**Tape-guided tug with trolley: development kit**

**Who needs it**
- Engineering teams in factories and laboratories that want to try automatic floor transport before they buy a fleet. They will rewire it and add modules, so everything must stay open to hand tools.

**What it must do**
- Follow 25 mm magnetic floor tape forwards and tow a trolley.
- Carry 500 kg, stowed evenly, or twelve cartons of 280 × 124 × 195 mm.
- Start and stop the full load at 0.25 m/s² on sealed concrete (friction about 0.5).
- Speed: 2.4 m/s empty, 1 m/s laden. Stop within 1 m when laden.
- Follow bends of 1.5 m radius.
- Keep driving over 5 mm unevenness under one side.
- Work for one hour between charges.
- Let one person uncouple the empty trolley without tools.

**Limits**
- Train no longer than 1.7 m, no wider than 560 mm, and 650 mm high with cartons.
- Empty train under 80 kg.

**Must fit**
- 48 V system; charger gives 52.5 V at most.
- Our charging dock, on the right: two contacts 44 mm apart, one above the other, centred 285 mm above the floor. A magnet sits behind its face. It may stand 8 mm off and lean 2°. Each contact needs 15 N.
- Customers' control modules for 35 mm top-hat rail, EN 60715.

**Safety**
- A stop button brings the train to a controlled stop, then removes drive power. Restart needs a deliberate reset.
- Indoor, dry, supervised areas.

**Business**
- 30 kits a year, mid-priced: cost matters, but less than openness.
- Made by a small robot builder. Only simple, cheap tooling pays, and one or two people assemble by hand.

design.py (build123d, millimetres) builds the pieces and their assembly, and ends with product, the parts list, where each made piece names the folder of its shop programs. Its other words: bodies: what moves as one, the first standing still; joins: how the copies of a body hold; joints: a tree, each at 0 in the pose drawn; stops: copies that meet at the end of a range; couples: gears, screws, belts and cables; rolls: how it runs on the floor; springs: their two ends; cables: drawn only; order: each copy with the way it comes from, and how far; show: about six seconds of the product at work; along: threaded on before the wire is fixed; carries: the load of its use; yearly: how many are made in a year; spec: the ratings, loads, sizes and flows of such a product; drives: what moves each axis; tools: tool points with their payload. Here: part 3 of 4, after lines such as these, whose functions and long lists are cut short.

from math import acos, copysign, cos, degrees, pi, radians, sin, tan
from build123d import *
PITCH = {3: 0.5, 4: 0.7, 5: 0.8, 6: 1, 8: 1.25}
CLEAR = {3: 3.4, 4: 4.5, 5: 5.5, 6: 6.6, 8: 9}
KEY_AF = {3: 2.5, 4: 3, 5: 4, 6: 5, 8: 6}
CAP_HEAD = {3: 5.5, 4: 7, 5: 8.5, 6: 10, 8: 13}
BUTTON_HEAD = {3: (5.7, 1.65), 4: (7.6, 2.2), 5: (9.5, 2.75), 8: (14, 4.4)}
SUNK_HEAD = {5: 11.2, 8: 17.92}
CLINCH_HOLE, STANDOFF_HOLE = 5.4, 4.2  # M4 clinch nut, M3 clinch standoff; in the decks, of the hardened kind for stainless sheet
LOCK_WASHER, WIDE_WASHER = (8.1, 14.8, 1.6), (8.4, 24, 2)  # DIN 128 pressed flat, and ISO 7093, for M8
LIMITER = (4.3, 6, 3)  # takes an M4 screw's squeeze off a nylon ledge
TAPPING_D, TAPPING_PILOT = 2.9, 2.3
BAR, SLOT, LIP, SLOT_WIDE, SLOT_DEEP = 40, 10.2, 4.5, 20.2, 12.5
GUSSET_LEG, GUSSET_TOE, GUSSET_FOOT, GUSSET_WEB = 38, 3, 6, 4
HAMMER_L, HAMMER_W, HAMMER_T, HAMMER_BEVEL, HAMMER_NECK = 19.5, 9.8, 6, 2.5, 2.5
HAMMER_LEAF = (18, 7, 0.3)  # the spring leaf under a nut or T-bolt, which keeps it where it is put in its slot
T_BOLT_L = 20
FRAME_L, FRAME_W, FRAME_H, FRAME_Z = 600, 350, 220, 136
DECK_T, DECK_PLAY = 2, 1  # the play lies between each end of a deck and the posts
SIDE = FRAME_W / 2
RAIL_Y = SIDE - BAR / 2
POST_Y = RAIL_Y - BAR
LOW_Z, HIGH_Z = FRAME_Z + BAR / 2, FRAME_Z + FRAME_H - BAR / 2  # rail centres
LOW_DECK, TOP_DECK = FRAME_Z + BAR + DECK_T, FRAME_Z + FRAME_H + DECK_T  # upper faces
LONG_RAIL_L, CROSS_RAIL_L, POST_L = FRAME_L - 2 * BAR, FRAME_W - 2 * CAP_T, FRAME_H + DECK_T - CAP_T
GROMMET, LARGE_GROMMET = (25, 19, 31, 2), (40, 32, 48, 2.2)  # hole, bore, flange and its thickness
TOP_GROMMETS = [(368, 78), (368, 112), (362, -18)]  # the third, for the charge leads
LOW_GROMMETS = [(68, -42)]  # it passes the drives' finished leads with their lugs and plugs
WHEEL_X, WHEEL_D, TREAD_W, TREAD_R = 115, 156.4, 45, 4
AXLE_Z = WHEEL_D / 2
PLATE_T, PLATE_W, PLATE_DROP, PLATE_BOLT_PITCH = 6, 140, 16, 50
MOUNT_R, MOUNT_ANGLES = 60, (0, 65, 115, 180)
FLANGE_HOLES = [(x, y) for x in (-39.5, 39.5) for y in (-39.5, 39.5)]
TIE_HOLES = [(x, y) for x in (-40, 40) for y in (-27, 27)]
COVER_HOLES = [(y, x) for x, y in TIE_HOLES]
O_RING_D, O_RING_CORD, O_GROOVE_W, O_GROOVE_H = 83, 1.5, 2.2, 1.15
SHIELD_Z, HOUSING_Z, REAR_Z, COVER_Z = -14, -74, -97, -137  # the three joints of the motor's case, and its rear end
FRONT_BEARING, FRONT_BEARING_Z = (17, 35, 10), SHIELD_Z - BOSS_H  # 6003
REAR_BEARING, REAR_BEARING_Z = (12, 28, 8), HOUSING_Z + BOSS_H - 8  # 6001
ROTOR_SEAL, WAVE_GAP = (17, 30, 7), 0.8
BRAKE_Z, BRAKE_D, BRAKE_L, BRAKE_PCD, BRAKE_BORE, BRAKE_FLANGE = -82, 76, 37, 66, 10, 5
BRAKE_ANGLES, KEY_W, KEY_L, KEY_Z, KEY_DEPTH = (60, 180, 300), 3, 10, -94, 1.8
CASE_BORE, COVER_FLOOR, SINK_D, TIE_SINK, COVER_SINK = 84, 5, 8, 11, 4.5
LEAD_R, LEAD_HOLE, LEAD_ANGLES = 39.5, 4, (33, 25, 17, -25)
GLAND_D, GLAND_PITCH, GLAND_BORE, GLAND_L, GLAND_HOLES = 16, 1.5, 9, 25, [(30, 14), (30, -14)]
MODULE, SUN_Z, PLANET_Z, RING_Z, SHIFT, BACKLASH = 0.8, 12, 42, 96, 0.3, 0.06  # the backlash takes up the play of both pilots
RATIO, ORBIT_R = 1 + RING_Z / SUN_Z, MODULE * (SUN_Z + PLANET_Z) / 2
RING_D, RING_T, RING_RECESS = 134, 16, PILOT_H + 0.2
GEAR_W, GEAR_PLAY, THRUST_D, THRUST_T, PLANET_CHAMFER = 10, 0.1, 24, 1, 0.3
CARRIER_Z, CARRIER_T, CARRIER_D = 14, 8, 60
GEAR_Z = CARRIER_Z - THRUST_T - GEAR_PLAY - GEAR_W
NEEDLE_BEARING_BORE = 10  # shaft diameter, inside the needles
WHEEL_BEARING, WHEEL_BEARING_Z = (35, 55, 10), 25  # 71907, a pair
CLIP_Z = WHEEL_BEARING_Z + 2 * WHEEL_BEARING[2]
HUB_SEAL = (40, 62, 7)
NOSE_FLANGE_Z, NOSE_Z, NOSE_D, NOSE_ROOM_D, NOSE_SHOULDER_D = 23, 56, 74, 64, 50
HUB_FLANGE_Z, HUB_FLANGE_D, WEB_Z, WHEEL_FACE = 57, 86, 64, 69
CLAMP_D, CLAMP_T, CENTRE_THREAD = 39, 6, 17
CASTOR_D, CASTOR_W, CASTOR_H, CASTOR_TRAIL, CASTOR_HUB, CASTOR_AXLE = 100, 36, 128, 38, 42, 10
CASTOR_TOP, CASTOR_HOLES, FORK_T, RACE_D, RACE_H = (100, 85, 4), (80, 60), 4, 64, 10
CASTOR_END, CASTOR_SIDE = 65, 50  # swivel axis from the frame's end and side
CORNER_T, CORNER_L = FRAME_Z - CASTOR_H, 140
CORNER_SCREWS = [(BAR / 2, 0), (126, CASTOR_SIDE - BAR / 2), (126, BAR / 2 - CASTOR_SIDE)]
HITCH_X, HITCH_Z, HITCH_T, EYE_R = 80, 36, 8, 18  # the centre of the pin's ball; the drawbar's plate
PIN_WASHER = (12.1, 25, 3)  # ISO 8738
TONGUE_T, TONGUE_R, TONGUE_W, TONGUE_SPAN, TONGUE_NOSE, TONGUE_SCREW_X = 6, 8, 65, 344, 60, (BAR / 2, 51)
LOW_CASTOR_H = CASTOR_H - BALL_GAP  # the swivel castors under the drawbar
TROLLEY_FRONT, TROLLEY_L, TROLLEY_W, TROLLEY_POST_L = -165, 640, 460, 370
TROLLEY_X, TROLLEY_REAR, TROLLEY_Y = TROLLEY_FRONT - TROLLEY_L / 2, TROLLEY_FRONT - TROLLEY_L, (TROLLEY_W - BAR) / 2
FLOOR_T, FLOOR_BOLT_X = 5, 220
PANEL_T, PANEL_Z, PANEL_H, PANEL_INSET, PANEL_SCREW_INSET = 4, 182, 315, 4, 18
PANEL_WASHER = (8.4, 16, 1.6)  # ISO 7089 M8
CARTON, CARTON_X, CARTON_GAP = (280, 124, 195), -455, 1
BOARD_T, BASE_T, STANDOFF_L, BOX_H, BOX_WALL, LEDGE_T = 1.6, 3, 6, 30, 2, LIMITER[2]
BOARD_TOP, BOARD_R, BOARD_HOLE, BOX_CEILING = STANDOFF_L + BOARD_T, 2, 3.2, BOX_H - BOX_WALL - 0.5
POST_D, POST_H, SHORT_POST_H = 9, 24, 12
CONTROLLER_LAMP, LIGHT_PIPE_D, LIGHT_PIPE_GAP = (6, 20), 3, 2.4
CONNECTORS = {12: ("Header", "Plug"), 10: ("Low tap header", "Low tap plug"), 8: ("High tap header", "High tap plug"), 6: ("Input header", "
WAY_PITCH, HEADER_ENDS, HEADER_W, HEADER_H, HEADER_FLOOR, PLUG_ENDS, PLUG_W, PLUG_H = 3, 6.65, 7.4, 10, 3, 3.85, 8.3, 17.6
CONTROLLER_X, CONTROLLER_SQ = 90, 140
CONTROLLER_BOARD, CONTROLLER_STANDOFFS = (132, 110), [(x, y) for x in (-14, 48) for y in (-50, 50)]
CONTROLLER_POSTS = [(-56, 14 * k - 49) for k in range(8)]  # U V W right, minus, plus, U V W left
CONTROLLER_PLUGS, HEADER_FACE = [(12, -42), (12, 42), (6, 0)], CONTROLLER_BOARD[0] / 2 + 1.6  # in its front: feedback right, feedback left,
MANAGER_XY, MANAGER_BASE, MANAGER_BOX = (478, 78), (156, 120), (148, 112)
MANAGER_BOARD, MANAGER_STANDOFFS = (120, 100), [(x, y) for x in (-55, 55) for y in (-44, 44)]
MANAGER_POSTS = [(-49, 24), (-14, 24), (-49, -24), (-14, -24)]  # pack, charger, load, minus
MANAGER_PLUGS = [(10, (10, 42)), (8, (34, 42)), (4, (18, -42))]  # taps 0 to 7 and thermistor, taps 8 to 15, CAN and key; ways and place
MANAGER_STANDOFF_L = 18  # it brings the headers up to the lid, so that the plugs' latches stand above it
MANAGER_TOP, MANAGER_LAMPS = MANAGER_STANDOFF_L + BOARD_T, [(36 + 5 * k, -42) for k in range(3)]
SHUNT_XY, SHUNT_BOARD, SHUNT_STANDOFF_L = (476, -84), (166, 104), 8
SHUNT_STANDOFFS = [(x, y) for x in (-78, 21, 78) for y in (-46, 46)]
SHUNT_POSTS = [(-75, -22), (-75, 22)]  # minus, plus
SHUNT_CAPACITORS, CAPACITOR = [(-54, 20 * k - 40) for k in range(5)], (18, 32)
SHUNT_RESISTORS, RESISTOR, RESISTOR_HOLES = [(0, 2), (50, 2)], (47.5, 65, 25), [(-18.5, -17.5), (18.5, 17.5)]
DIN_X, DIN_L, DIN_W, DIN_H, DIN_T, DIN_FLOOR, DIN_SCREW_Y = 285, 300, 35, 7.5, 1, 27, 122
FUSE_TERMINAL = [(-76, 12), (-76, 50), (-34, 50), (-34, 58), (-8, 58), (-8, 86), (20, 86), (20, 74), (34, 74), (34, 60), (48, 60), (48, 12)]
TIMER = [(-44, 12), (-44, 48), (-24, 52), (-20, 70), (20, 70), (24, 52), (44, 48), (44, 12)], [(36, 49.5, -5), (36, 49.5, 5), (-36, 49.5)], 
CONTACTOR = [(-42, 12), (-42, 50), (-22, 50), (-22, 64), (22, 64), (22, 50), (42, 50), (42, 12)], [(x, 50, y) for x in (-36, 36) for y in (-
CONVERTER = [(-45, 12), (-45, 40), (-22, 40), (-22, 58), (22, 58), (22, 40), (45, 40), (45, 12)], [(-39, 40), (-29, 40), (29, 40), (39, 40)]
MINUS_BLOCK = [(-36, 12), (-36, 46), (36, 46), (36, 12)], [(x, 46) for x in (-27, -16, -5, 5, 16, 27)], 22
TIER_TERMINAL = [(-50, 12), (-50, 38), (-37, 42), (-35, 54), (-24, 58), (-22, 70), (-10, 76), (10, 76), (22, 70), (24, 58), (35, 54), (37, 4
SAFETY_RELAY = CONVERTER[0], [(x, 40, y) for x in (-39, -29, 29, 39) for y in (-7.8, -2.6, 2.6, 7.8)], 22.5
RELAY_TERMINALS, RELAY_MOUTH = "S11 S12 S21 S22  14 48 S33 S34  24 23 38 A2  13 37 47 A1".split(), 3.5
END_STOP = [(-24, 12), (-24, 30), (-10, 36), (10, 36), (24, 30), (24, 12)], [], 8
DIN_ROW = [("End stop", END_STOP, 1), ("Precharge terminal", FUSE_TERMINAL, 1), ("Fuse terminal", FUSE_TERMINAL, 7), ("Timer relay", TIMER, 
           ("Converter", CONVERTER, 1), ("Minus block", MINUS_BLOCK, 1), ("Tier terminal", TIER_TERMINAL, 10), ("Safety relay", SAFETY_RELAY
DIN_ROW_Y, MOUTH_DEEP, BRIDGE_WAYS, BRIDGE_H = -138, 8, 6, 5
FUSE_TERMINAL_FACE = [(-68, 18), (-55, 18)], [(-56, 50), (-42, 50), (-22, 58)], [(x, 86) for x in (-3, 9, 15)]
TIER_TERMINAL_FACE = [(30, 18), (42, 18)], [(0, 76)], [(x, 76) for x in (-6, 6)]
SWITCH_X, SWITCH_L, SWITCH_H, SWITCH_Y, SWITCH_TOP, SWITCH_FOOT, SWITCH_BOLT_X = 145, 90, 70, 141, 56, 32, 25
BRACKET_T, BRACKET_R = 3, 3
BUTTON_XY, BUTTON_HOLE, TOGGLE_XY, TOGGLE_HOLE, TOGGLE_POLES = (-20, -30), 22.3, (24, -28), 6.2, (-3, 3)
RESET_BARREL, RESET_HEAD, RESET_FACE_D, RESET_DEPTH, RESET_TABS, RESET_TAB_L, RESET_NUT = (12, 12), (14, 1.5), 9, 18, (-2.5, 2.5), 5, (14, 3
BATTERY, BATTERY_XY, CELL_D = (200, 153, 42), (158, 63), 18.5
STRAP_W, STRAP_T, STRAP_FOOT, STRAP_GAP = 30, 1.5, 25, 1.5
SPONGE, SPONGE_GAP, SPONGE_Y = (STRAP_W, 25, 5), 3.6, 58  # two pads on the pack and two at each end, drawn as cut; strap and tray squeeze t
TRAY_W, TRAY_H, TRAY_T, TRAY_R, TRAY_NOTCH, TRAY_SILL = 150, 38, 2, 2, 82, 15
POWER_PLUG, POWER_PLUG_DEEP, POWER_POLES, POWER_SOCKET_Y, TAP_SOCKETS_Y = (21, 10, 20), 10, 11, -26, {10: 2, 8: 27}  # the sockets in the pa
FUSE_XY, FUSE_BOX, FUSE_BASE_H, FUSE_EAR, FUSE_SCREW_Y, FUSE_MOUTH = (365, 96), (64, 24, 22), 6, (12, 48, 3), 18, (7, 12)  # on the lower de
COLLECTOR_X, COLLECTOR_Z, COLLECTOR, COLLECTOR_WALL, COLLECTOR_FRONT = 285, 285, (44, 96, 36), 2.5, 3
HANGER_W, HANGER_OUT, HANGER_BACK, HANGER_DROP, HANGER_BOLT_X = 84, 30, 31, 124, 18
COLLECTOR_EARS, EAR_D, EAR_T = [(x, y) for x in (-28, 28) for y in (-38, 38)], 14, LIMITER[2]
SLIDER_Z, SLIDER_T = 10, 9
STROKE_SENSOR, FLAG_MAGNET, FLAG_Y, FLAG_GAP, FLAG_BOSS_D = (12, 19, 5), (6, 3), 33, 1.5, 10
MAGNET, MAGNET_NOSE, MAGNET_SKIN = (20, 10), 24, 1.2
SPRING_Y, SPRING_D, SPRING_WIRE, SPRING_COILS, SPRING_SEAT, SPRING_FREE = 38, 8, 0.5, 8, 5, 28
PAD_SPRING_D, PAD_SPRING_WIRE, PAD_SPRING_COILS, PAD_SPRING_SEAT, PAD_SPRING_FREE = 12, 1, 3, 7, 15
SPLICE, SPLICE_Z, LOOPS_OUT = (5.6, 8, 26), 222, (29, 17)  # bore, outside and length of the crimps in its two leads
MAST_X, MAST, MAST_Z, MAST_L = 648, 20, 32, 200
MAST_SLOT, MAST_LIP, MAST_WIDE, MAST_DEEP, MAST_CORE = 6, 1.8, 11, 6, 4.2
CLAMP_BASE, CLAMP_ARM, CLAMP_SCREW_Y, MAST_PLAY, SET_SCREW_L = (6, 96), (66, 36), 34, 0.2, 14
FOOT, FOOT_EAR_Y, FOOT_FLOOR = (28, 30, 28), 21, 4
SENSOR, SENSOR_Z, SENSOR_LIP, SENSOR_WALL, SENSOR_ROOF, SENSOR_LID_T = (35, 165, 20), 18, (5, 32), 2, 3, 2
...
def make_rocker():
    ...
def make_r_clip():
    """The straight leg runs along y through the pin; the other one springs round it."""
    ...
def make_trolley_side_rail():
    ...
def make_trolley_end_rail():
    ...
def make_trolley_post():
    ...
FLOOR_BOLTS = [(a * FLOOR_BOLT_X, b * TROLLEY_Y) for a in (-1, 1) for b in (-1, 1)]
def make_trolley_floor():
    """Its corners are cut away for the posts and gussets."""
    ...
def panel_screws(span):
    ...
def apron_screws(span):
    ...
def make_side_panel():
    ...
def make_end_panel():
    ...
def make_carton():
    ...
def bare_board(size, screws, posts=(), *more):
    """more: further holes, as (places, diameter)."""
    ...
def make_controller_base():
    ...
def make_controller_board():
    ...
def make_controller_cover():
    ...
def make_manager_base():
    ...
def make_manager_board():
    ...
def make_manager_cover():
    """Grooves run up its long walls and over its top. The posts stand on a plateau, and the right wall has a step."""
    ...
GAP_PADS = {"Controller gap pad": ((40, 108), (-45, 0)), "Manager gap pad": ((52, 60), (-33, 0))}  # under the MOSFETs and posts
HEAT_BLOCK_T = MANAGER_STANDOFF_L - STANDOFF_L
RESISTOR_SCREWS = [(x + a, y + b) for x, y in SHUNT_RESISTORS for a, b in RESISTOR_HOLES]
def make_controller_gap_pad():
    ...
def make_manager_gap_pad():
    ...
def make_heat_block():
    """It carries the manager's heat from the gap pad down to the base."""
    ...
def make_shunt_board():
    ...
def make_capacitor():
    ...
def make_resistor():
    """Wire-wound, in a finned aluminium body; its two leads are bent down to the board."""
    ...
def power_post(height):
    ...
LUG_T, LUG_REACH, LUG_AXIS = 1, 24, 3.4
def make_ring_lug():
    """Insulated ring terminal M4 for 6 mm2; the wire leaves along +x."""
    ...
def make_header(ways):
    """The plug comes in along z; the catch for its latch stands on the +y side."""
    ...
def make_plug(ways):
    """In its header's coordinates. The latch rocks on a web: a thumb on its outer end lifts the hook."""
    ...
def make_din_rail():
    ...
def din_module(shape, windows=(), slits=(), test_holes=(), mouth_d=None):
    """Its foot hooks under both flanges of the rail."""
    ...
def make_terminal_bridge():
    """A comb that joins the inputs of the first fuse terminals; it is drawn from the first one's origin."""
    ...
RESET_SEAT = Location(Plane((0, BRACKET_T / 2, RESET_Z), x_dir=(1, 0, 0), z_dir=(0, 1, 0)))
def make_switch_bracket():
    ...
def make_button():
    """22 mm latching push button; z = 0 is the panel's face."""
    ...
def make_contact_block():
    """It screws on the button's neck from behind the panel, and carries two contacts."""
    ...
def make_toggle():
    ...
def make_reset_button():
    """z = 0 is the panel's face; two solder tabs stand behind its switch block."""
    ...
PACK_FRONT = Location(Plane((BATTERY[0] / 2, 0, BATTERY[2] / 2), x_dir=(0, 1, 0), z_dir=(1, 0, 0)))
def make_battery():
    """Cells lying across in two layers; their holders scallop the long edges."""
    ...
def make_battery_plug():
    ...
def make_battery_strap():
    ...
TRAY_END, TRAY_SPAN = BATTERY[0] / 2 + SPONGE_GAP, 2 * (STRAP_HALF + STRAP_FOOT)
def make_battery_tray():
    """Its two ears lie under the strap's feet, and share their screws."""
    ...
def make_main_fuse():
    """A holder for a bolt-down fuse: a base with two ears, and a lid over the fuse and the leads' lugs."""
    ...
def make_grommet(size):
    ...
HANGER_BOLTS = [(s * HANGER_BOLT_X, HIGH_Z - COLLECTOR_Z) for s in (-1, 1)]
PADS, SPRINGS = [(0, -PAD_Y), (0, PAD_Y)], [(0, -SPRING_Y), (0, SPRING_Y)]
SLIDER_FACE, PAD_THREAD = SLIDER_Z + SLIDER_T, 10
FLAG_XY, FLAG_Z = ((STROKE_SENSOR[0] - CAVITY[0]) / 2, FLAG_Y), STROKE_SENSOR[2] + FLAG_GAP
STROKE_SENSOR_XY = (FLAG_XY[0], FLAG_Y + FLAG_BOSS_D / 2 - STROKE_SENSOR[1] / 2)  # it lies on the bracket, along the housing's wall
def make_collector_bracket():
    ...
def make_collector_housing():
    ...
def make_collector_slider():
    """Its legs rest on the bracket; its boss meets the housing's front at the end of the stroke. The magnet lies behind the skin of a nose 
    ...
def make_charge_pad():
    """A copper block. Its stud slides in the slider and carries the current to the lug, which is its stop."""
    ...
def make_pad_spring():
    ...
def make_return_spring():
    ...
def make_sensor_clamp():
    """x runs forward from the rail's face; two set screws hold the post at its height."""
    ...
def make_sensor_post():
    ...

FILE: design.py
SENSOR_SCREWS = [(s * FOOT_EAR_Y, SENSOR_Z + SENSOR_SCREW_Z) for s in (-1, 1)]


def make_sensor_foot():
    """A socket for the post's lower end, with two ears for the sensor."""
    length, width, height = FOOT
    with BuildPart() as foot:
        add(slab(length, width, 2, -FOOT_FLOOR, height - FOOT_FLOOR))
        add(slab(10, 2 * FOOT_EAR_Y + 12, 2, -FOOT_FLOOR, SENSOR_Z + SENSOR_LIP[1] - MAST_Z, [(length / 2 - 5, 0)]))
        add(slab(MAST + 0.4, MAST + 0.4, 1, 0, height), mode=Mode.SUBTRACT)
        add(rods([(0, 0)], CLEAR[5], -FOOT_FLOOR, 0), mode=Mode.SUBTRACT)
        with Locations(*[(length / 2, y, z - MAST_Z) for y, z in SENSOR_SCREWS]):
            Cylinder(TAPPING_PILOT / 2, 22, rotation=(0, 90, 0), mode=Mode.SUBTRACT)
    return foot.part


LID_SCREWS = [(0, -LID_SCREW_Y), (0, LID_SCREW_Y)]


def make_sensor_housing():
    length, width, height = SENSOR
    roof, lip_x = height - SENSOR_ROOF, (SENSOR_LIP[0] - length) / 2
    with BuildPart() as housing:
        add(slab(length, width, 2, SENSOR_LID_T, height))
        add(slab(SENSOR_LIP[0], width, 2, height - 2, SENSOR_LIP[1], [(lip_x, 0)]))
        add(slab(length - 2 * SENSOR_WALL, 2 * LID_SCREW_Y - 8, 1, 0, roof), mode=Mode.SUBTRACT)
        add(rods(SENSOR_BOSSES, 7, SENSOR_BOARD_Z + BOARD_T, roof))
        add(rods(SENSOR_BOSSES + LID_SCREWS, TAPPING_PILOT, 0, roof - 1), mode=Mode.SUBTRACT)
        add(rods([SOCKET_XY], 12.4, roof, height), mode=Mode.SUBTRACT)
        add(rods([PORT_XY], 12, roof, height), mode=Mode.SUBTRACT)
        add(rods(SENSOR_LAMPS, LIGHT_PIPE_D + 0.1, roof, height), mode=Mode.SUBTRACT)  # sealed by the light pipes and their glue
        with Locations(*[(lip_x, y, z - SENSOR_Z) for y, z in SENSOR_SCREWS]):
            Cylinder(CLEAR[3] / 2, 2 * SENSOR_LIP[0], rotation=(0, 90, 0), mode=Mode.SUBTRACT)
        with Locations(*[(lip_x, s * LIP_HOLE_Y, SENSOR_SCREW_Z) for s in (-1, 1)]):
            Cylinder(CLEAR[4] / 2, 2 * SENSOR_LIP[0], rotation=(0, 90, 0), mode=Mode.SUBTRACT)
    return housing.part


def make_sensor_lid():
    with BuildPart() as lid:
        add(slab(*SENSOR[:2], 2, 0, SENSOR_LID_T))
        add(rods(LID_SCREWS, CLEAR[3], 0, SENSOR_LID_T), mode=Mode.SUBTRACT)
    return lid.part


def make_sensor_board():
    return bare_board(SENSOR_BOARD, SENSOR_BOSSES)


SENSOR_PLUG_H = 44


def make_sensor_socket():
    """M12 x 1 socket, 4 poles: it stands on the board, and its nut draws its flange against the roof."""
    board = SENSOR_BOARD_Z + BOARD_T - SENSOR[2]
    return turned([(0, board), (7, board), (7, -SENSOR_ROOF - 3), (16, -SENSOR_ROOF - 3), (16, -SENSOR_ROOF), (12, -SENSOR_ROOF), (12, 14), (0, 14)])


def make_sensor_plug():
    return turned([(12, 6), (15, 6), (15, 18), (13, 18), (13, 32), (8, SENSOR_PLUG_H), (0, SENSOR_PLUG_H), (0, 14), (12, 14)])


COIL_OUT, COIL_RISE, COIL_PITCH = 8, 12, 4.4  # where the spare turns of the sensor's cable pass the upper front rail


def make_cable_holder():
    """A quarter turn locks its foot in the slot, which runs along x; its tie closes round three turns of cable."""
    with BuildPart() as holder:
        add(rods([(0, 0)], HAMMER_L, -LIP - 3, -LIP))
        add(slab(HAMMER_W, HAMMER_L, 0, -LIP - 3, -LIP), mode=Mode.INTERSECT)
        add(rods([(0, 0)], HAMMER_W, -LIP, 0))
        add(slab(12, 24, 2, 0, 5, [(0, 4)]))
        with BuildSketch(Plane.YZ):
            with Locations((COIL_RISE, COIL_OUT + COIL_PITCH)):
                SlotCenterToCenter(2 * COIL_PITCH, 7, rotation=90)
                SlotCenterToCenter(2 * COIL_PITCH, 4.6, rotation=90, mode=Mode.SUBTRACT)
        extrude(amount=2.4, both=True)
    return holder.part

def make_port_cap():
    with BuildPart() as cap:
        add(turned([(0, -4), (11.6, -4), (12.4, -3), (12.4, 0), (18, 0), (18, 2), (15, 3), (0, 3)]))
        add(slab(1.2, 14, 0, 1.5, 3), mode=Mode.SUBTRACT)
    return cap.part


# ---------------------------------------------------------------- fasteners, bought

def screw(size, length, head):
    """Origin under the head (in its top if it is sunk), shank along -z; head: "cap", "button", "sunk" or "none"."""
    tip = [(0, -length), (size - PITCH[size], -length), (size, PITCH[size] / 2 - length)]
    with BuildPart() as bolt:
        if head == "cap":
            top, d = size, CAP_HEAD[size]
            add(turned(tip + [(size, 0), (d, 0), (d, 0.9 * top), (d - 0.2 * top, top), (0, top)]))
        elif head == "button":
            d, top = BUTTON_HEAD[size]
            add(turned(tip + [(size, 0), (d, 0), (d, 0.15 * top), (0.88 * d, 0.45 * top), (0.68 * d, 0.78 * top), (0.42 * d, top), (0, top)]))
        elif head == "sunk":
            top, d = 0, SUNK_HEAD[size]
            add(turned(tip + [(size, (size - d) / 2), (d, 0), (0, 0)]))
        else:
            top = 0
            add(turned(tip + [(size, 0), (0, 0)]))
        with BuildSketch(Plane.XY.offset(top)):
            RegularPolygon((KEY_AF[size] if head == "cap" else 0.6 * size) / 2, 6, major_radius=False)
        extrude(amount=-0.35 * size, mode=Mode.SUBTRACT)
    return bolt.part


def tapping_screw(length):
    with BuildPart() as bolt:
        add(turned([(0, -length), (0.6, -length), (TAPPING_D, 2.3 - length), (TAPPING_D, 0), (5.5, 0), (5.5, 1.3), (3.6, 2.4), (0, 2.4)]))
        with Locations((0, 0, 2.4)):
            Box(0.6, 3, 2, mode=Mode.SUBTRACT)
            Box(3, 0.6, 2, mode=Mode.SUBTRACT)
    return bolt.part


def hex_nut(size, flats, height, flange=0):
    with BuildPart() as nut:
        with BuildSketch():
            RegularPolygon(flats / 2, 6, major_radius=False)
        extrude(amount=height)
        if flange:
            add(turned([(0, 0), (flange, 0), (flange, 1.2), (flats, 2.6), (0, 2.6)]))
        add(rods([(0, 0)], size, 0, height), mode=Mode.SUBTRACT)
    return nut.part


def hammer_head():
    """Its shoulders bear on the slot's lips at z = 0, and the wings of its leaf on the slot's floor; the slot runs along x."""
    half = [(HAMMER_L / 2, 0), (HAMMER_L / 2, HAMMER_BEVEL - HAMMER_T), (HAMMER_L / 2 - HAMMER_BEVEL, -HAMMER_T)]
    (span, width, thick), root, floor = HAMMER_LEAF, HAMMER_W / 2, LIP - SLOT_DEEP
    with BuildPart() as head:
        extrude(outline(half + [(-y, z) for y, z in half[::-1]], Plane.YZ), amount=HAMMER_W / 2, both=True)
        Box(HAMMER_W, HAMMER_W, HAMMER_NECK, align=UP)
        for way in (-1, 1):
            wing = [(root, -HAMMER_T), (span / 2, floor), (span / 2, floor + thick), (root, thick - HAMMER_T)]
            extrude(outline([(way * x, z) for x, z in wing], Plane.XZ), amount=width / 2, both=True)
    return head.part


def make_hammer_nut():
    with BuildPart() as nut:
        add(hammer_head())
        add(rods([(0, 0)], 8, -HAMMER_T, HAMMER_NECK), mode=Mode.SUBTRACT)
    return nut.part


def make_t_bolt():
    with BuildPart() as bolt:
        add(hammer_head())
        add(turned([(0, 0), (8, 0), (8, T_BOLT_L - 0.6), (6.8, T_BOLT_L), (0, T_BOLT_L)]))
    return bolt.part


def make_clinch_nut():
    return turned([(4, -0.9), (CLINCH_HOLE, -0.9), (CLINCH_HOLE, 0), (7.9, 0), (7.9, 2), (4, 2)])


# ---------------------------------------------------------------- where every copy stands

X, Y, Z = Vector(1, 0, 0), Vector(0, 1, 0), Vector(0, 0, 1)
HEADING = Rot(0, 0, -90)
HANDS = (-1, 1)  # right, left
LEVELS = (LOW_Z, HIGH_Z)


def facing(point, z_dir, x_dir=None):
    return Location(Plane(origin=point, x_dir=x_dir, z_dir=z_dir))


def lifted(places, z=0, flip=False):
    return [place * Location((0, 0, z), (180 * flip, 0, 0)) for place in places]


def spots(places, points, z=0, flip=False):
    return lifted([place * Pos(x, y) for place in places for x, y in points], z, flip)


def deck_slots(points, deck_top):
    """A slot place lies on a profile's face: z looks out of it, and x runs along the slot."""
    return [facing((x, y, deck_top - DECK_T), Z, X if abs(y) == RAIL_Y else Y) for x, y in points]


def gussets(offset):
    return [facing((x, hand * (POST_Y + offset * BAR / 2), z), Z * -hand * offset * end, Y * hand * offset) for z in LEVELS for x, end in ((0, -1), (FRAME_L, 1)) for hand in HANDS]


OUTER_GUSSETS, INNER_GUSSETS = gussets(1), gussets(-1)
TROLLEY_ENDS = ((TROLLEY_FRONT, 1), (TROLLEY_REAR, -1))
TROLLEY_GUSSETS = [facing((x - end * BAR, hand * TROLLEY_Y, FRAME_Z + BAR), Y * end, X * -end) for x, end in TROLLEY_ENDS for hand in HANDS]
FLAT_GUSSETS = [facing((TROLLEY_FRONT - BAR, hand * (TROLLEY_Y - BAR / 2), LOW_Z), Z * hand, -X) for hand in HANDS]  # they hang the side rails on the front rail
ON_FOOT_X = facing((BAR / 2, 0, 0), Y, X)
GUSSET_SLOTS = [g * ON_FOOT_X for g in INNER_GUSSETS] + [g * facing((0, BAR / 2, 0), X, Z) for g in OUTER_GUSSETS + INNER_GUSSETS]
TROLLEY_GUSSET_SLOTS = [g * foot for g in TROLLEY_GUSSETS + FLAT_GUSSETS for foot in (ON_FOOT_X, facing((0, BAR / 2, 0), X, Y))]
POST_SEATS = [facing((x - end * BAR / 2, hand * TROLLEY_W / 2, LOW_Z), Y * hand, X) for x, end in TROLLEY_ENDS for hand in HANDS]

DRIVES = [facing((WHEEL_X, hand * (SIDE + PLATE_T), AXLE_Z), Y * hand, X * -hand) for hand in HANDS]
MOTORS = [DRIVES[0], DRIVES[1] * Rot(0, 0, 180)]  # both have their glands ahead of the axle, clear of the hitch
PLANETS = [drive * Rot(0, 0, 120 * k) * Pos(ORBIT_R, 0) for drive in DRIVES for k in range(3)]

CORNERS = [(FRAME_L, 1, hand, SIDE) for hand in HANDS] + [(x, end, hand, TROLLEY_W / 2) for x, end in TROLLEY_ENDS for hand in HANDS]
PLATED_CORNERS, CASTOR_HEIGHTS = CORNERS[:2] + CORNERS[4:], 2 * [CASTOR_H] + 2 * [LOW_CASTOR_H] + 2 * [CASTOR_H]
CORNER_PLATES = [facing((x, hand * (side - CASTOR_SIDE), CASTOR_H), Z, X * -end) for x, end, hand, side in PLATED_CORNERS]
CORNER_SLOTS = [facing(point, -Z, slot) for x, end, hand, side in PLATED_CORNERS for point, slot in
                (((x - end * CORNER_SCREWS[0][0], hand * (side - CASTOR_SIDE), FRAME_Z), Y), ((x - end * CORNER_SCREWS[1][0], hand * (side - BAR / 2), FRAME_Z), X))]
CASTORS = [Pos(x - end * CASTOR_END, hand * (side - CASTOR_SIDE), height) for (x, end, hand, side), height in zip(CORNERS, CASTOR_HEIGHTS)]
CASTOR_TOPS = [place * Rot(0, 0, 90 * (k < 4)) for k, place in enumerate(CASTORS)]
CASTOR_WHEELS = [place * facing((-CASTOR_TRAIL * (k < 4), 0, CASTOR_D / 2 - CASTOR_HEIGHTS[k]), Y, X) for k, place in enumerate(CASTORS)]

TONGUE_SLOTS = [facing((HITCH_X + x, y, FRAME_Z), -Z, Y if HITCH_X + x < BAR else X) for x, y in TONGUE_HOLES]
DRAWBAR_SLOTS = [facing((HITCH_X + x, y, FRAME_Z), -Z, Y) for x, y in ROCKER_SEATS]
CLAMP_SLOTS = [facing((FRAME_L, hand * CLAMP_SCREW_Y, LOW_Z), X, Y) for hand in HANDS]
SIDE_PANELS = [facing((TROLLEY_X, hand * TROLLEY_W / 2, PANEL_Z + PANEL_H / 2), Y * hand, X * -hand) for hand in HANDS]
END_PANELS = [facing((x, 0, PANEL_Z + PANEL_H / 2), X * end, Y * end) for x, end in TROLLEY_ENDS]
PANEL_SLOTS = ([place * Rot(0, 0, 90) for place in spots(SIDE_PANELS, panel_screws(TROLLEY_L)) + spots(END_PANELS, panel_screws(TROLLEY_W))]
               + spots(SIDE_PANELS, apron_screws(TROLLEY_L)) + spots(END_PANELS, apron_screws(TROLLEY_W)))
HITCH = [Pos(HITCH_X, 0, HITCH_Z)]
HITCH_PIN = HITCH[0] * Rot(0, 0, -90)  # its clip pulls out to the rear

TOP, LOWER = [Pos(0, 0, TOP_DECK)], [Pos(0, 0, LOW_DECK)]
CONTROLLER, MANAGER = [Pos(CONTROLLER_X, 0, TOP_DECK)], [Pos(*MANAGER_XY, TOP_DECK)]
SHUNT = [Pos(*SHUNT_XY, TOP_DECK - DECK_T + SHUNT_STANDOFF_L)]
SWITCHES = [Pos(SWITCH_X, SWITCH_Y, TOP_DECK)]
CHARGER = [facing((COLLECTOR_X, -SIDE - HANGER_OUT, COLLECTOR_Z), -Y, X)]
TAPE_SENSOR, MAST_FOOT = [Pos(SENSOR_X, 0, SENSOR_Z)], [Pos(MAST_X, 0, MAST_Z)]
POWER_POSTS, SHORT_POSTS = spots(CONTROLLER, CONTROLLER_POSTS, BOARD_TOP), spots(MANAGER, MANAGER_POSTS, MANAGER_TOP) + spots(SHUNT, SHUNT_POSTS, BOARD_T)
TRAY, PACK = spots(LOWER, [BATTERY_XY]), spots(LOWER, [BATTERY_XY], TRAY_T)
PACK_SOCKETS, SPONGES = [PACK[0] * PACK_FRONT], [(0, -SPONGE_Y), (0, SPONGE_Y)]
END_SPONGES = [PACK[0] * facing((end * TRAY_END, y, BATTERY[2] / 2), X * -end, Y) for end in (-1, 1) for _, y in SPONGES]
HEADERS = ([(ways, CONTROLLER[0] * facing((HEADER_FACE - HEADER_H, y, BOARD_TOP + HEADER_W / 2), X, Y)) for ways, y in CONTROLLER_PLUGS]
           + [(ways, MANAGER[0] * Location((x, y, MANAGER_TOP), (0, 0, 180 * (y > 0)))) for ways, (x, y) in MANAGER_PLUGS])
PLUGS = HEADERS + [(ways, PACK_SOCKETS[0] * Pos(y, 0)) for ways, y in TAP_SOCKETS_Y.items()]
LUG_TURNS = [180] * 8 + [180, 215, 180, 215] + [180, 180]
LUGS = [place * Rot(0, 0, turn) for place, turn in zip(lifted(POWER_POSTS, POST_H) + lifted(SHORT_POSTS, SHORT_POST_H), LUG_TURNS)]
PAD_LUGS = spots(CHARGER, PADS, SLIDER_Z, True)

# T-bolts, each with the thickness that its flange nut clamps
T_BOLTS = ([(slot, DECK_T) for slot in deck_slots(DECK_BOLTS, LOW_DECK) + deck_slots(DECK_BOLTS, TOP_DECK)]
           + [(slot, DECK_T + TRAY_T + STRAP_T) for slot in deck_slots([STRAP_BOLT], LOW_DECK)]
           + [(slot, DECK_T + BRACKET_T) for slot in deck_slots(SWITCH_BOLTS, TOP_DECK)]
           + [(slot, PLATE_T) for slot in spots(DRIVES, PLATE_BOLTS, -PLATE_T)]
           + [(slot, BRACKET_T) for slot in spots(CHARGER, HANGER_BOLTS, -HANGER_OUT)]
           + [(slot, FLOOR_T) for slot in spots([Pos(TROLLEY_X, 0, FRAME_Z + BAR)], FLOOR_BOLTS)])


def din_places():
    places, y = {}, DIN_ROW_Y
    for name, (_, _, width), count in DIN_ROW:
        places.setdefault(name, []).extend(Pos(DIN_X, y + width * (k + 0.5), TOP_DECK) for k in range(count))
        y += count * width
    return places


AT = {
    "Long rail": [facing((FRAME_L / 2, hand * RAIL_Y, z), X, Y) for z in LEVELS for hand in HANDS],
    "Cross rail": [facing((x, 0, z), Y, X) for z in LEVELS for x in (BAR / 2, FRAME_L - BAR / 2)],
    "Post": [Pos(x, hand * POST_Y, FRAME_Z + POST_L / 2) for x in (-BAR / 2, FRAME_L + BAR / 2) for hand in HANDS],
    "End cap": [facing((x, hand * CROSS_RAIL_L / 2, z), Y * hand, X) for z in LEVELS for x in (BAR / 2, FRAME_L - BAR / 2) for hand in HANDS]
    + [Pos(x, hand * POST_Y, FRAME_Z + POST_L) for x in (-BAR / 2, FRAME_L + BAR / 2) for hand in HANDS]
    + [Pos(x - end * BAR / 2, hand * TROLLEY_Y, FRAME_Z + TROLLEY_POST_L) for x, end in TROLLEY_ENDS for hand in HANDS],
    "Gusset": OUTER_GUSSETS + INNER_GUSSETS + TROLLEY_GUSSETS + FLAT_GUSSETS,
    "Gusset cover": OUTER_GUSSETS + INNER_GUSSETS,
    "Rail screw": lifted([g * ON_FOOT_X for g in OUTER_GUSSETS], GUSSET_FOOT) + lifted(POST_SEATS, WIDE_WASHER[2]),
    "Wide washer": POST_SEATS + lifted(DRAWBAR_SLOTS, SHANK_END),
    "Gusset screw": lifted(GUSSET_SLOTS + TROLLEY_GUSSET_SLOTS, GUSSET_FOOT),
    "Hammer nut": lifted(GUSSET_SLOTS + TROLLEY_GUSSET_SLOTS + CORNER_SLOTS + TONGUE_SLOTS + DRAWBAR_SLOTS + CLAMP_SLOTS + PANEL_SLOTS, -LIP),
    "T-bolt": lifted([slot for slot, _ in T_BOLTS], -LIP),
    "Flange nut": [slot * Pos(0, 0, grip) for slot, grip in T_BOLTS],
    "Top deck": lifted(TOP, -DECK_T),
    "Lower deck": lifted(LOWER, -DECK_T),
    "Clinch nut": spots(TOP, BOX_SCREWS + DIN_SCREWS, -DECK_T, True) + spots(LOWER, DIN_SCREWS + FUSE_SCREWS + [STRAP_SCREW], -DECK_T, True) + spots(CHARGER, COLLECTOR_EARS, -BRACKET_T, True),
    "Grommet": spots(TOP, TOP_GROMMETS),
    "Large grommet": spots(LOWER, LOW_GROMMETS),
    "Castor plate": CORNER_PLATES,
    "Castor plate screw": lifted(CORNER_SLOTS, CORNER_T),
    "Castor top": CASTOR_TOPS[:2],
    "Castor fork": CASTORS[:2],
    "Castor wheel": CASTOR_WHEELS[:2],
    "Low castor top": CASTOR_TOPS[2:4],
    "Low castor fork": CASTORS[2:4],
    "Low castor wheel": CASTOR_WHEELS[2:4],
    "Fixed castor": CASTORS[4:],
    "Fixed castor wheel": CASTOR_WHEELS[4:],
    "Lock washer": spots(CASTOR_TOPS, CASTOR_BOLTS, -CASTOR_TOP[2], True),
    "Castor bolt": spots(CASTOR_TOPS, CASTOR_BOLTS, -CASTOR_TOP[2] - LOCK_WASHER[2], True),
    **{name: DRIVES for name in ("Drive plate", "Front shield", "Stator housing", "Stator", "Rotor", "Rotor shaft", "Brake disc",
                                 "Encoder disc", "Sun", "Ring gear", "Carrier", "Bearing housing", "Hub", "Hub washer", "Wheel core", "Tread")},
    **{name: MOTORS for name in ("Rear shield", "Motor cover", "Brake", "Encoder")},
    **{f"Front bearing {ring}": lifted(DRIVES, FRONT_BEARING_Z) for ring in ("inner", "outer")},
    **{f"Rear bearing {ring}": lifted(DRIVES, REAR_BEARING_Z) for ring in ("inner", "outer")},
    **{f"Wheel bearing {ring}": [drive * Pos(0, 0, WHEEL_BEARING_Z + k * WHEEL_BEARING[2]) for drive in DRIVES for k in (0, 1)] for ring in ("inner", "outer")},
    "Brake key": [drive * Location(KEY_SEAT) for drive in DRIVES],
    "Lead bush": spots(MOTORS, polar(LEAD_R, LEAD_ANGLES)),
    "Wave washer": lifted(DRIVES, REAR_BEARING_Z - WAVE_GAP),
    "Rotor seal": lifted(DRIVES, ROTOR_SEAL_Z + 0.5),
    "Hub seal": lifted(DRIVES, NOSE_Z - 0.3, True),
    "Circlip": lifted(DRIVES, CLIP_Z),
    "O-ring": [drive * Pos(0, 0, z) for drive in DRIVES for z in (O_RING_CORD / 2 - O_GROOVE_H, RING_T + O_GROOVE_H - O_RING_CORD / 2)],
    "Gland": spots(MOTORS, GLAND_HOLES, COVER_Z, True),
    "Planet": [place * Location((0, 0, GEAR_Z), (0, 0, 180 / PLANET_Z)) for place in PLANETS],
    "Needle cup": lifted(PLANETS, GEAR_Z),
    "Needle cage": lifted(PLANETS, GEAR_Z),
    "Thrust washer": lifted(PLANETS, CARRIER_Z - THRUST_T),
    "Planet pin": PLANETS,
    "Tie screw": spots(DRIVES, TIE_HOLES, REAR_Z + TIE_SINK, True),
    "Cover screw": spots(DRIVES, COVER_HOLES, COVER_Z + COVER_SINK, True),
    "Brake screw": spots(MOTORS, polar(BRAKE_PCD / 2, BRAKE_ANGLES), ENCODER_Z, True),
    "Encoder screw": spots(MOTORS, ENCODER_SCREWS, ENCODER_Z - 2, True),
    "Flange screw": spots(DRIVES, FLANGE_HOLES, SHIELD_Z, True),
    "Housing screw": spots(DRIVES, NOSE_HOLES, NOSE_FLANGE_Z),
    "Mounting screw": spots(DRIVES, polar(MOUNT_R, MOUNT_ANGLES), RING_T),
    "Hub screw": lifted(DRIVES, WEB_Z + CLAMP_T),
    "Wheel screw": spots(DRIVES, WHEEL_HOLES, WHEEL_FACE),
    "Hitch tongue": HITCH,
    "Tongue screw": lifted(TONGUE_SLOTS, TONGUE_T) + lifted(HITCH, -TONGUE_T, True),
    "Drawbar": HITCH,
    "Rocker": DRAWBAR_SLOTS,
    "Drawbar screw": lifted(DRAWBAR_SLOTS, SHANK_END + WIDE_WASHER[2]),
    "Hitch pin": [HITCH_PIN],
    "Pin washer": lifted(HITCH, SHANK_END),
    "R-clip": lifted([HITCH_PIN], CLIP_HOLE_Z),
    "Trolley side rail": [facing((TROLLEY_X, hand * TROLLEY_Y, LOW_Z), X, Y) for hand in HANDS],
    "Trolley end rail": [facing((x - end * BAR / 2, 0, LOW_Z), Y, X) for x, end in TROLLEY_ENDS],
    "Trolley post": [facing((x - end * BAR / 2, hand * TROLLEY_Y, FRAME_Z + TROLLEY_POST_L / 2), Z, Y) for x, end in TROLLEY_ENDS for hand in HANDS],
    "Trolley floor": [Pos(TROLLEY_X, 0, FRAME_Z + BAR)],
    "Side panel": SIDE_PANELS,
    "End panel": END_PANELS,
    "Panel washer": lifted(PANEL_SLOTS, PANEL_T),
    "Panel screw": lifted(PANEL_SLOTS, PANEL_T + PANEL_WASHER[2]),
    "Carton": [Pos(CARTON_X + (i - 0.5) * (CARTON[0] + CARTON_GAP), j * (CARTON[1] + CARTON_GAP), FRAME_Z + BAR + FLOOR_T + k * CARTON[2]) for k in (0, 1) for i in (0, 1) for j in (-1, 0, 1)],
    "Controller base": CONTROLLER,
    "Controller gap pad": spots(CONTROLLER, [GAP_PADS["Controller gap pad"][1]]),
    "Controller board": lifted(CONTROLLER, STANDOFF_L),
    "Controller cover": CONTROLLER,
    "Manager base": MANAGER,
    "Heat block": spots(MANAGER, [GAP_PADS["Manager gap pad"][1]]),
    "Manager gap pad": spots(MANAGER, [GAP_PADS["Manager gap pad"][1]], HEAT_BLOCK_T),
    "Manager board": lifted(MANAGER, MANAGER_STANDOFF_L),
    "Manager cover": MANAGER,
    "Standoff": spots(CONTROLLER, CONTROLLER_STANDOFFS),
    "Long standoff": spots(MANAGER, MANAGER_STANDOFFS),
    "Deck standoff": spots(SHUNT, SHUNT_STANDOFFS, -SHUNT_STANDOFF_L),
    "Board screw": spots(CONTROLLER, CONTROLLER_STANDOFFS, BOARD_TOP) + spots(MANAGER, MANAGER_STANDOFFS, MANAGER_TOP) + spots(SHUNT, SHUNT_STANDOFFS, BOARD_T),
    "Limiter": spots(TOP, BOX_SCREWS, BASE_T) + spots(CHARGER, COLLECTOR_EARS),
    "Box screw": spots(TOP, BOX_SCREWS, BASE_T + LEDGE_T),
    "Power post": POWER_POSTS,
    "Light pipe": spots(CONTROLLER, [CONTROLLER_LAMP]),
    "Short light pipe": spots(MANAGER, MANAGER_LAMPS),
    **{header: [place for count, place in HEADERS if count == ways] for ways, (header, _) in CONNECTORS.items()},
    **{plug: [place for count, place in PLUGS if count == ways] for ways, (_, plug) in CONNECTORS.items()},
    "Shunt board": SHUNT,
    "Short post": SHORT_POSTS,
    "Capacitor": spots(SHUNT, SHUNT_CAPACITORS, BOARD_T),
    "Brake resistor": spots(SHUNT, SHUNT_RESISTORS, BOARD_T),
    "Resistor screw": spots(SHUNT, RESISTOR_SCREWS, BOARD_T + 3),
    "Resistor nut": spots(SHUNT, RESISTOR_SCREWS, 0, True),
    "Ring lug": LUGS + PAD_LUGS,
    "Lug screw": lifted(LUGS + PAD_LUGS, LUG_T),
    "Top-hat rail": spots(TOP + LOWER, [(DIN_X, 0)]),
    "Deck screw": spots(TOP + LOWER, DIN_SCREWS, DIN_T),
    **din_places(),
    "Terminal bridge": din_places()["Fuse terminal"][:1],
    "Switch bracket": SWITCHES,
    "Stop button": spots(SWITCHES, [BUTTON_XY], SWITCH_H),
    "Contact block": spots(SWITCHES, [BUTTON_XY], SWITCH_H),
    "Power switch": spots(SWITCHES, [TOGGLE_XY], SWITCH_H),
    "Switch nut": spots(SWITCHES, [TOGGLE_XY], SWITCH_H),
    "Reset button": [SWITCHES[0] * RESET_SEAT],
    "Reset nut": lifted([SWITCHES[0] * RESET_SEAT], -BRACKET_T, True),
    "Battery tray": TRAY,
    "Battery": PACK,
    "Battery plug": spots(PACK_SOCKETS, [(POWER_SOCKET_Y, 0)]),
    "Battery strap": PACK,
    "Sponge pad": spots(PACK, SPONGES, BATTERY[2]) + END_SPONGES,
    "Main fuse": spots(LOWER, [FUSE_XY]),
    "Holder screw": spots(LOWER, [STRAP_SCREW], TRAY_T + STRAP_T) + spots(LOWER, FUSE_SCREWS, FUSE_EAR[2]),
    "Collector bracket": CHARGER,
    "Collector housing": CHARGER,
    "Collector slider": CHARGER,
    "Charge pad": spots(CHARGER, PADS),
    "Pad spring": spots(CHARGER, PADS, SLIDER_FACE - PAD_SPRING_SEAT),
    "Magnet": lifted(CHARGER, COLLECTOR[2] - MAGNET_SKIN - MAGNET[1]),
    "Return spring": spots(CHARGER, SPRINGS, SLIDER_FACE - SPRING_SEAT),
    "Flag magnet": spots(CHARGER, [FLAG_XY], FLAG_Z),
    "Stroke sensor": spots(CHARGER, [STROKE_SENSOR_XY]),
    "Collector screw": spots(CHARGER, COLLECTOR_EARS, EAR_T),
    "Butt splice": [Location((404 - out / 3, -SIDE - out, SPLICE_Z), (0, -18, 0)) for out in LOOPS_OUT],
    "Sensor clamp": [Pos(FRAME_L, 0, LOW_Z)],
    "Clamp screw": lifted(CLAMP_SLOTS, CLAMP_BASE[0]),
    "Set screw": lifted([facing((MAST_X, 0, LOW_Z), way) for way in (X, Y)], MAST / 2 - MAST_DEEP + SET_SCREW_L),
    "Sensor post": MAST_FOOT,
    "Sensor foot": MAST_FOOT,
    "Foot screw": lifted(MAST_FOOT, -FOOT_FLOOR, True),
    "Sensor housing": TAPE_SENSOR,
    "Sensor lid": TAPE_SENSOR,
    "Sensor board": lifted(TAPE_SENSOR, SENSOR_BOARD_Z),
    "Sensor light pipe": spots(TAPE_SENSOR, SENSOR_LAMPS),
    "Sensor socket": spots(TAPE_SENSOR, [SOCKET_XY], SENSOR[2]),
    "Socket nut": spots(TAPE_SENSOR, [SOCKET_XY], SENSOR[2]),
    "Cable holder": [facing((FRAME_L, 0, HIGH_Z), X, Y)],
    "Sensor plug": spots(TAPE_SENSOR, [SOCKET_XY], SENSOR[2]),
    "Port cap": spots(TAPE_SENSOR, [PORT_XY], SENSOR[2]),
    "Tapping screw": spots(TAPE_SENSOR, SENSOR_BOSSES, SENSOR_BOARD_Z, True) + spots(TAPE_SENSOR, LID_SCREWS, 0, True),
    "Sensor screw": [facing((SENSOR_X - SENSOR[0] / 2 + SENSOR_LIP[0], y, z), X) for y, z in SENSOR_SCREWS],
}

# Standard screws: standard, size, length
# The panel screws have a nylon patch and the lug screws go in dry; the others get medium thread-locker, which is listed as a join only at the hubs and the hitch pin
SCREWS = {
    "Rail screw": ("ISO7380", 8, 60), "Gusset screw": ("ISO7380", 8, 16), "Castor plate screw": ("ISO10642", 8, 18), "Castor bolt": ("ISO4762", 8, 12),
    "Tie screw": ("ISO4762", 4, 80), "Cover screw": ("ISO4762", 4, 45), "Brake screw": ("ISO4762", 4, 45), "Encoder screw": ("ISO7380", 3, 8),
    "Flange screw": ("ISO4762", 5, 25), "Housing screw": ("ISO4762", 5, 16), "Mounting screw": ("ISO4762", 6, 22), "Hub screw": ("ISO10642", 8, 20),
    "Wheel screw": ("ISO10642", 5, 12), "Tongue screw": ("ISO7380", 8, 16), "Drawbar screw": ("ISO7380", 8, 30), "Panel screw": ("ISO7380", 8, 16),
    "Board screw": ("ISO7380", 3, 6), "Box screw": ("ISO7380", 4, 12), "Resistor screw": ("ISO7380", 3, 8), "Lug screw": ("ISO7380", 4, 8),
    "Deck screw": ("ISO7380", 4, 6), "Collector screw": ("ISO7380", 4, 8), "Clamp screw": ("ISO7380", 8, 16),
    "Set screw": ("ISO4026", 5, SET_SCREW_L), "Foot screw": ("ISO7380", 5, 16), "Holder screw": ("ISO7380", 4, 8),
}
BRIGHT_SCREWS = ("Rail screw", "Gusset screw", "Wheel screw", "Hub screw", "Panel screw", "Clamp screw")
HEADS = {"ISO4762": "cap", "ISO7380": "button", "ISO10642": "sunk", "ISO4026": "none"}


def copies(name, piece=None):
    if piece is None:
        standard, size, length = SCREWS[name]
        piece = screw(size, length, HEADS[standard])
    return [HEADING * place * piece for place in AT[name]]


if __name__ == "__main__":
    assembly = Compound(children=[
        *copies("Long rail", make_long_rail()),  # Long rail
        *copies("Cross rail", make_cross_rail()),  # Cross rail
        *copies("Post", make_post()),  # Post
        *copies("End cap", make_end_cap()),  # End cap
        *copies("Gusset", make_gusset()),  # Gusset
        *copies("Gusset cover", make_gusset_cover()),  # Gusset cover
        *copies("Rail screw"),  # Rail screw
        *copies("Wide washer", tube(*WIDE_WASHER[:2], 0, WIDE_WASHER[2])),  # Wide washer
        *copies("Gusset screw"),  # Gusset screw
        *copies("Hammer nut", make_hammer_nut()),  # Hammer nut
        *copies("T-bolt", make_t_bolt()),  # T-bolt
        *copies("Flange nut", hex_nut(8, 13, 8, 17.9)),  # Flange nut
        *copies("Top deck", make_top_deck()),  # Top deck
        *copies("Lower deck", make_lower_deck()),  # Lower deck
        *copies("Clinch nut", make_clinch_nut()),  # Clinch nut
        *copies("Grommet", make_grommet(GROMMET)),  # Grommet
        *copies("Large grommet", make_grommet(LARGE_GROMMET)),  # Large grommet
        *copies("Castor plate", make_castor_plate()),  # Castor plate
        *copies("Castor plate screw"),  # Castor plate screw
        *copies("Castor top", make_castor_top()),  # Castor top
        *copies("Castor fork", make_castor_fork()),  # Castor fork
        *copies("Castor wheel", make_castor_wheel()),  # Castor wheel
        *copies("Low castor top", make_castor_top()),  # Low castor top
        *copies("Low castor fork", make_castor_fork(LOW_CASTOR_H)),  # Low castor fork
        *copies("Low castor wheel", make_castor_wheel()),  # Low castor wheel
        *copies("Fixed castor", make_fixed_castor()),  # Fixed castor
        *copies("Fixed castor wheel", make_castor_wheel()),  # Fixed castor wheel
        *copies("Lock washer", tube(*LOCK_WASHER[:2], 0, LOCK_WASHER[2])),  # Lock washer
        *copies("Castor bolt"),  # Castor bolt
        *copies("Drive plate", make_drive_plate()),  # Drive plate
        *copies("Front shield", make_front_shield()),  # Front shield
        *copies("Stator housing", make_stator_housing()),  # Stator housing
        *copies("Rear shield", make_rear_shield()),  # Rear shield
        *copies("Motor cover", make_motor_cover()),  # Motor cover
        *copies("Stator", make_stator()),  # Stator
        *copies("Rotor", make_rotor()),  # Rotor
        *copies("Rotor shaft", make_rotor_shaft()),  # Rotor shaft
        *copies("Brake key", make_brake_key()),  # Brake key
        *copies("Brake", make_brake()),  # Brake
        *copies("Brake disc", make_brake_disc()),  # Brake disc
        *copies("Encoder", make_encoder()),  # Encoder
        *copies("Encoder disc", make_encoder_disc()),  # Encoder disc
        *copies("Sun", make_sun()),  # Sun
        *copies("Ring gear", make_ring_gear()),  # Ring gear
        *copies("Carrier", make_carrier()),  # Carrier
        *copies("Bearing housing", make_bearing_housing()),  # Bearing housing
        *copies("Hub", make_hub()),  # Hub
        *copies("Hub washer", make_hub_washer()),  # Hub washer
        *copies("Wheel core", make_wheel_core()),  # Wheel core
        *copies("Tread", make_tread()),  # Tread
        *copies("Front bearing inner", bearing_ring(FRONT_BEARING, outer=False)),  # Front bearing inner
        *copies("Front bearing outer", bearing_ring(FRONT_BEARING, outer=True)),  # Front bearing outer
        *copies("Rear bearing inner", bearing_ring(REAR_BEARING, outer=False)),  # Rear bearing inner
        *copies("Rear bearing outer", bearing_ring(REAR_BEARING, outer=True)),  # Rear bearing outer
        *copies("Wheel bearing inner", bearing_ring(WHEEL_BEARING, outer=False)),  # Wheel bearing inner
        *copies("Wheel bearing outer", bearing_ring(WHEEL_BEARING, outer=True)),  # Wheel bearing outer
        *copies("Lead bush", tube(LEAD_HOLE - 0.6, LEAD_HOLE, BRAKE_Z, HOUSING_Z)),  # Lead bush
        *copies("Wave washer", tube(21, 27.5, 0, WAVE_GAP)),  # Wave washer
        *copies("Rotor seal", lip_seal(ROTOR_SEAL)),  # Rotor seal
        *copies("Hub seal", lip_seal(HUB_SEAL)),  # Hub seal
        *copies("Circlip", make_circlip()),  # Circlip
        *copies("O-ring", make_o_ring()),  # O-ring
        *copies("Gland", make_gland()),  # Gland
        *copies("Planet", make_planet()),  # Planet
        *copies("Needle cup", make_needle_bearing_cup()),  # Needle cup
        *copies("Needle cage", make_needle_bearing_needles()),  # Needle cage
        *copies("Thrust washer", tube(NEEDLE_BEARING_BORE + 0.1, THRUST_D, 0, THRUST_T)),  # Thrust washer
        *copies("Planet pin", make_planet_pin()),  # Planet pin
        *copies("Tie screw"),  # Tie screw
        *copies("Cover screw"),  # Cover screw
        *copies("Brake screw"),  # Brake screw
        *copies("Encoder screw"),  # Encoder screw
        *copies("Flange screw"),  # Flange screw
        *copies("Housing screw"),  # Housing screw
        *copies("Mounting screw"),  # Mounting screw
        *copies("Hub screw"),  # Hub screw
        *copies("Wheel screw"),  # Wheel screw
        *copies("Hitch tongue", make_hitch_tongue()),  # Hitch tongue
        *copies("Tongue screw"),  # Tongue screw
        *copies("Drawbar", make_drawbar()),  # Drawbar
        *copies("Rocker", make_rocker()),  # Rocker
        *copies("Drawbar screw"),  # Drawbar screw
        *copies("Hitch pin", make_hitch_pin()),  # Hitch pin
        *copies("Pin washer", tube(*PIN_WASHER[:2], 0, PIN_WASHER[2])),  # Pin washer
        *copies("R-clip", make_r_clip()),  # R-clip
        *copies("Trolley side rail", make_trolley_side_rail()),  # Trolley side rail
        *copies("Trolley end rail", make_trolley_end_rail()),  # Trolley end rail
        *copies("Trolley post", make_trolley_post()),  # Trolley post
        *copies("Trolley floor", make_trolley_floor()),  # Trolley floor
        *copies("Side panel", make_side_panel()),  # Side panel
        *copies("End panel", make_end_panel()),  # End panel
        *copies("Panel washer", tube(*PANEL_WASHER[:2], 0, PANEL_WASHER[2])),  # Panel washer
        *copies("Panel screw"),  # Panel screw
        *copies("Carton", make_carton()),  # Carton
        *copies("Controller base", make_controller_base()),  # Controller base
        *copies("Controller gap pad", make_controller_gap_pad()),  # Controller gap pad
        *copies("Controller board", make_controller_board()),  # Controller board
        *copies("Controller cover", make_controller_cover()),  # Controller cover
        *copies("Manager base", make_manager_base()),  # Manager base
        *copies("Heat block", make_heat_block()),  # Heat block
        *copies("Manager gap pad", make_manager_gap_pad()),  # Manager gap pad
        *copies("Manager board", make_manager_board()),  # Manager board
        *copies("Manager cover", make_manager_cover()),  # Manager cover
        *copies("Standoff", tube(3, STANDOFF_HOLE, 0, STANDOFF_L)),  # Standoff
        *copies("Long standoff", tube(3, STANDOFF_HOLE, 0, MANAGER_STANDOFF_L)),  # Long standoff
        *copies("Deck standoff", tube(3, STANDOFF_HOLE, 0, SHUNT_STANDOFF_L)),  # Deck standoff
        *copies("Board screw"),  # Board screw
        *copies("Limiter", tube(*LIMITER[:2], 0, LIMITER[2])),  # Limiter
        *copies("Box screw"),  # Box screw
        *copies("Power post", power_post(POST_H)),  # Power post
        *copies("Light pipe", rods([(0, 0)], LIGHT_PIPE_D, BOARD_TOP + LIGHT_PIPE_GAP, BOX_H)),  # Light pipe
        *copies("Short light pipe", rods([(0, 0)], LIGHT_PIPE_D, MANAGER_TOP + LIGHT_PIPE_GAP, BOX_H)),  # Short light pipe
        *copies("Header", make_header(12)),  # Header
        *copies("Plug", make_plug(12)),  # Plug
        *copies("Low tap header", make_header(10)),  # Low tap header
        *copies("Low tap plug", make_plug(10)),  # Low tap plug
        *copies("High tap header", make_header(8)),  # High tap header
        *copies("High tap plug", make_plug(8)),  # High tap plug
        *copies("Input header", make_header(6)),  # Input header
        *copies("Input plug", make_plug(6)),  # Input plug
        *copies("Link header", make_header(4)),  # Link header
        *copies("Link plug", make_plug(4)),  # Link plug
        *copies("Shunt board", make_shunt_board()),  # Shunt board
        *copies("Short post", power_post(SHORT_POST_H)),  # Short post
        *copies("Capacitor", make_capacitor()),  # Capacitor
        *copies("Brake resistor", make_resistor()),  # Brake resistor
        *copies("Resistor screw"),  # Resistor screw
        *copies("Resistor nut", hex_nut(3, 5.5, 2.4)),  # Resistor nut
        *copies("Ring lug", make_ring_lug()),  # Ring lug
        *copies("Lug screw"),  # Lug screw
        *copies("Top-hat rail", make_din_rail()),  # Top-hat rail
        *copies("Deck screw"),  # Deck screw
        *copies("End stop", din_module(END_STOP)),  # End stop
        *copies("Precharge terminal", din_module(FUSE_TERMINAL, *FUSE_TERMINAL_FACE)),  # Precharge terminal
        *copies("Fuse terminal", din_module(FUSE_TERMINAL, *FUSE_TERMINAL_FACE)),  # Fuse terminal
        *copies("Timer relay", din_module(TIMER)),  # Timer relay
        *copies("Contactor", din_module(CONTACTOR)),  # Contactor
        *copies("Converter", din_module(CONVERTER)),  # Converter
        *copies("Minus block", din_module(MINUS_BLOCK)),  # Minus block
        *copies("Tier terminal", din_module(TIER_TERMINAL, *TIER_TERMINAL_FACE)),  # Tier terminal
        *copies("Safety relay", din_module(SAFETY_RELAY, mouth_d=RELAY_MOUTH)),  # Safety relay
        *copies("Terminal bridge", make_terminal_bridge()),  # Terminal bridge
        *copies("Switch bracket", make_switch_bracket()),  # Switch bracket
        *copies("Stop button", make_button()),  # Stop button
        *copies("Contact block", make_contact_block()),  # Contact block
        *copies("Power switch", make_toggle()),  # Power switch
        *copies("Switch nut", hex_nut(6, 8, 1.6)),  # Switch nut
        *copies("Reset button", make_reset_button()),  # Reset button
        *copies("Reset nut", hex_nut(RESET_BARREL[0], *RESET_NUT)),  # Reset nut
        *copies("Battery tray", make_battery_tray()),  # Battery tray
        *copies("Battery", make_battery()),  # Battery
        *copies("Battery plug", make_battery_plug()),  # Battery plug
        *copies("Battery strap", make_battery_strap()),  # Battery strap
        *copies("Sponge pad", slab(*SPONGE[:2], 0, 0, SPONGE[2])),  # Sponge pad
        *copies("Main fuse", make_main_fuse()),  # Main fuse
        *copies("Holder screw"),  # Holder screw
        *copies("Collector bracket", make_collector_bracket()),  # Collector bracket
        *copies("Collector housing", make_collector_housing()),  # Collector housing
        *copies("Collector slider", make_collector_slider()),  # Collector slider
        *copies("Charge pad", make_charge_pad()),  # Charge pad
        *copies("Pad spring", make_pad_spring()),  # Pad spring
        *copies("Magnet", rods([(0, 0)], MAGNET[0], 0, MAGNET[1])),  # Magnet
        *copies("Return spring", make_return_spring()),  # Return spring
        *copies("Flag magnet", rods([(0, 0)], FLAG_MAGNET[0], 0, FLAG_MAGNET[1])),  # Flag magnet
        *copies("Stroke sensor", slab(*STROKE_SENSOR[:2], 0, 0, STROKE_SENSOR[2])),  # Stroke sensor
        *copies("Collector screw"),  # Collector screw
        *copies("Butt splice", tube(*SPLICE[:2], -SPLICE[2] / 2, SPLICE[2] / 2)),  # Butt splice
        *copies("Sensor clamp", make_sensor_clamp()),  # Sensor clamp
        *copies("Clamp screw"),  # Clamp screw
        *copies("Set screw"),  # Set screw
        *copies("Sensor post", make_sensor_post()),  # Sensor post
        *copies("Sensor foot", make_sensor_foot()),  # Sensor foot
        *copies("Foot screw"),  # Foot screw
        *copies("Sensor housing", make_sensor_housing()),  # Sensor housing
        *copies("Sensor lid", make_sensor_lid()),  # Sensor lid
        *copies("Sensor board", make_sensor_board()),  # Sensor board
        *copies("Sensor light pipe", rods([(0, 0)], LIGHT_PIPE_D, SENSOR_BOARD_Z + BOARD_T + LIGHT_PIPE_GAP, SENSOR[2])),  # Sensor light pipe
        *copies("Sensor socket", make_sensor_socket()),  # Sensor socket
        *copies("Socket nut", hex_nut(12, 16, 3)),  # Socket nut
        *copies("Cable holder", make_cable_holder()),  # Cable holder
        *copies("Sensor plug", make_sensor_plug()),  # Sensor plug
        *copies("Port cap", make_port_cap()),  # Port cap
        *copies("Tapping screw", tapping_screw(9.5)),  # Tapping screw
        *copies("Sensor screw", tapping_screw(13)),  # Sensor screw
    ])


# ---------------------------------------------------------------- the product

def every(*pieces, where=lambda point: True):
    return [f"{piece}-{k}" for piece in pieces for k, place in enumerate(AT[piece], 1) if where(place.position)]


def place_of(copy):
    piece, _, number = copy.rpartition("-")
    return AT[piece][int(number) - 1]


def point(place, x=0, y=0, z=0):
    return tuple(round(v, 2) for v in (place * Pos(x, y, z)).position)


def faced(vector):
    """A point or direction of the layout, as the product stands."""
    return tuple(round(v, 3) + 0.0 for v in (HEADING * Pos(Vector(vector))).position)


def axis_of(place, local=Z):
    return tuple(round(v, 3) + 0.0 for v in (place * Pos(local)).position - place.position)


def nearest(copy, *pieces):
    return min(every(*pieces), key=lambda other: (place_of(other).position - place_of(copy).position).length)


def joined(pieces, others, how):
    """Each copy of the pieces with the nearest copy of the others."""
    return [[copy, nearest(copy, *others.split(", ")), how] for copy in every(*pieces.split(", "))]


def put(copies, way=Z, travel=60):
    return [{"put": copies, "from": faced(way), "travel": travel}]
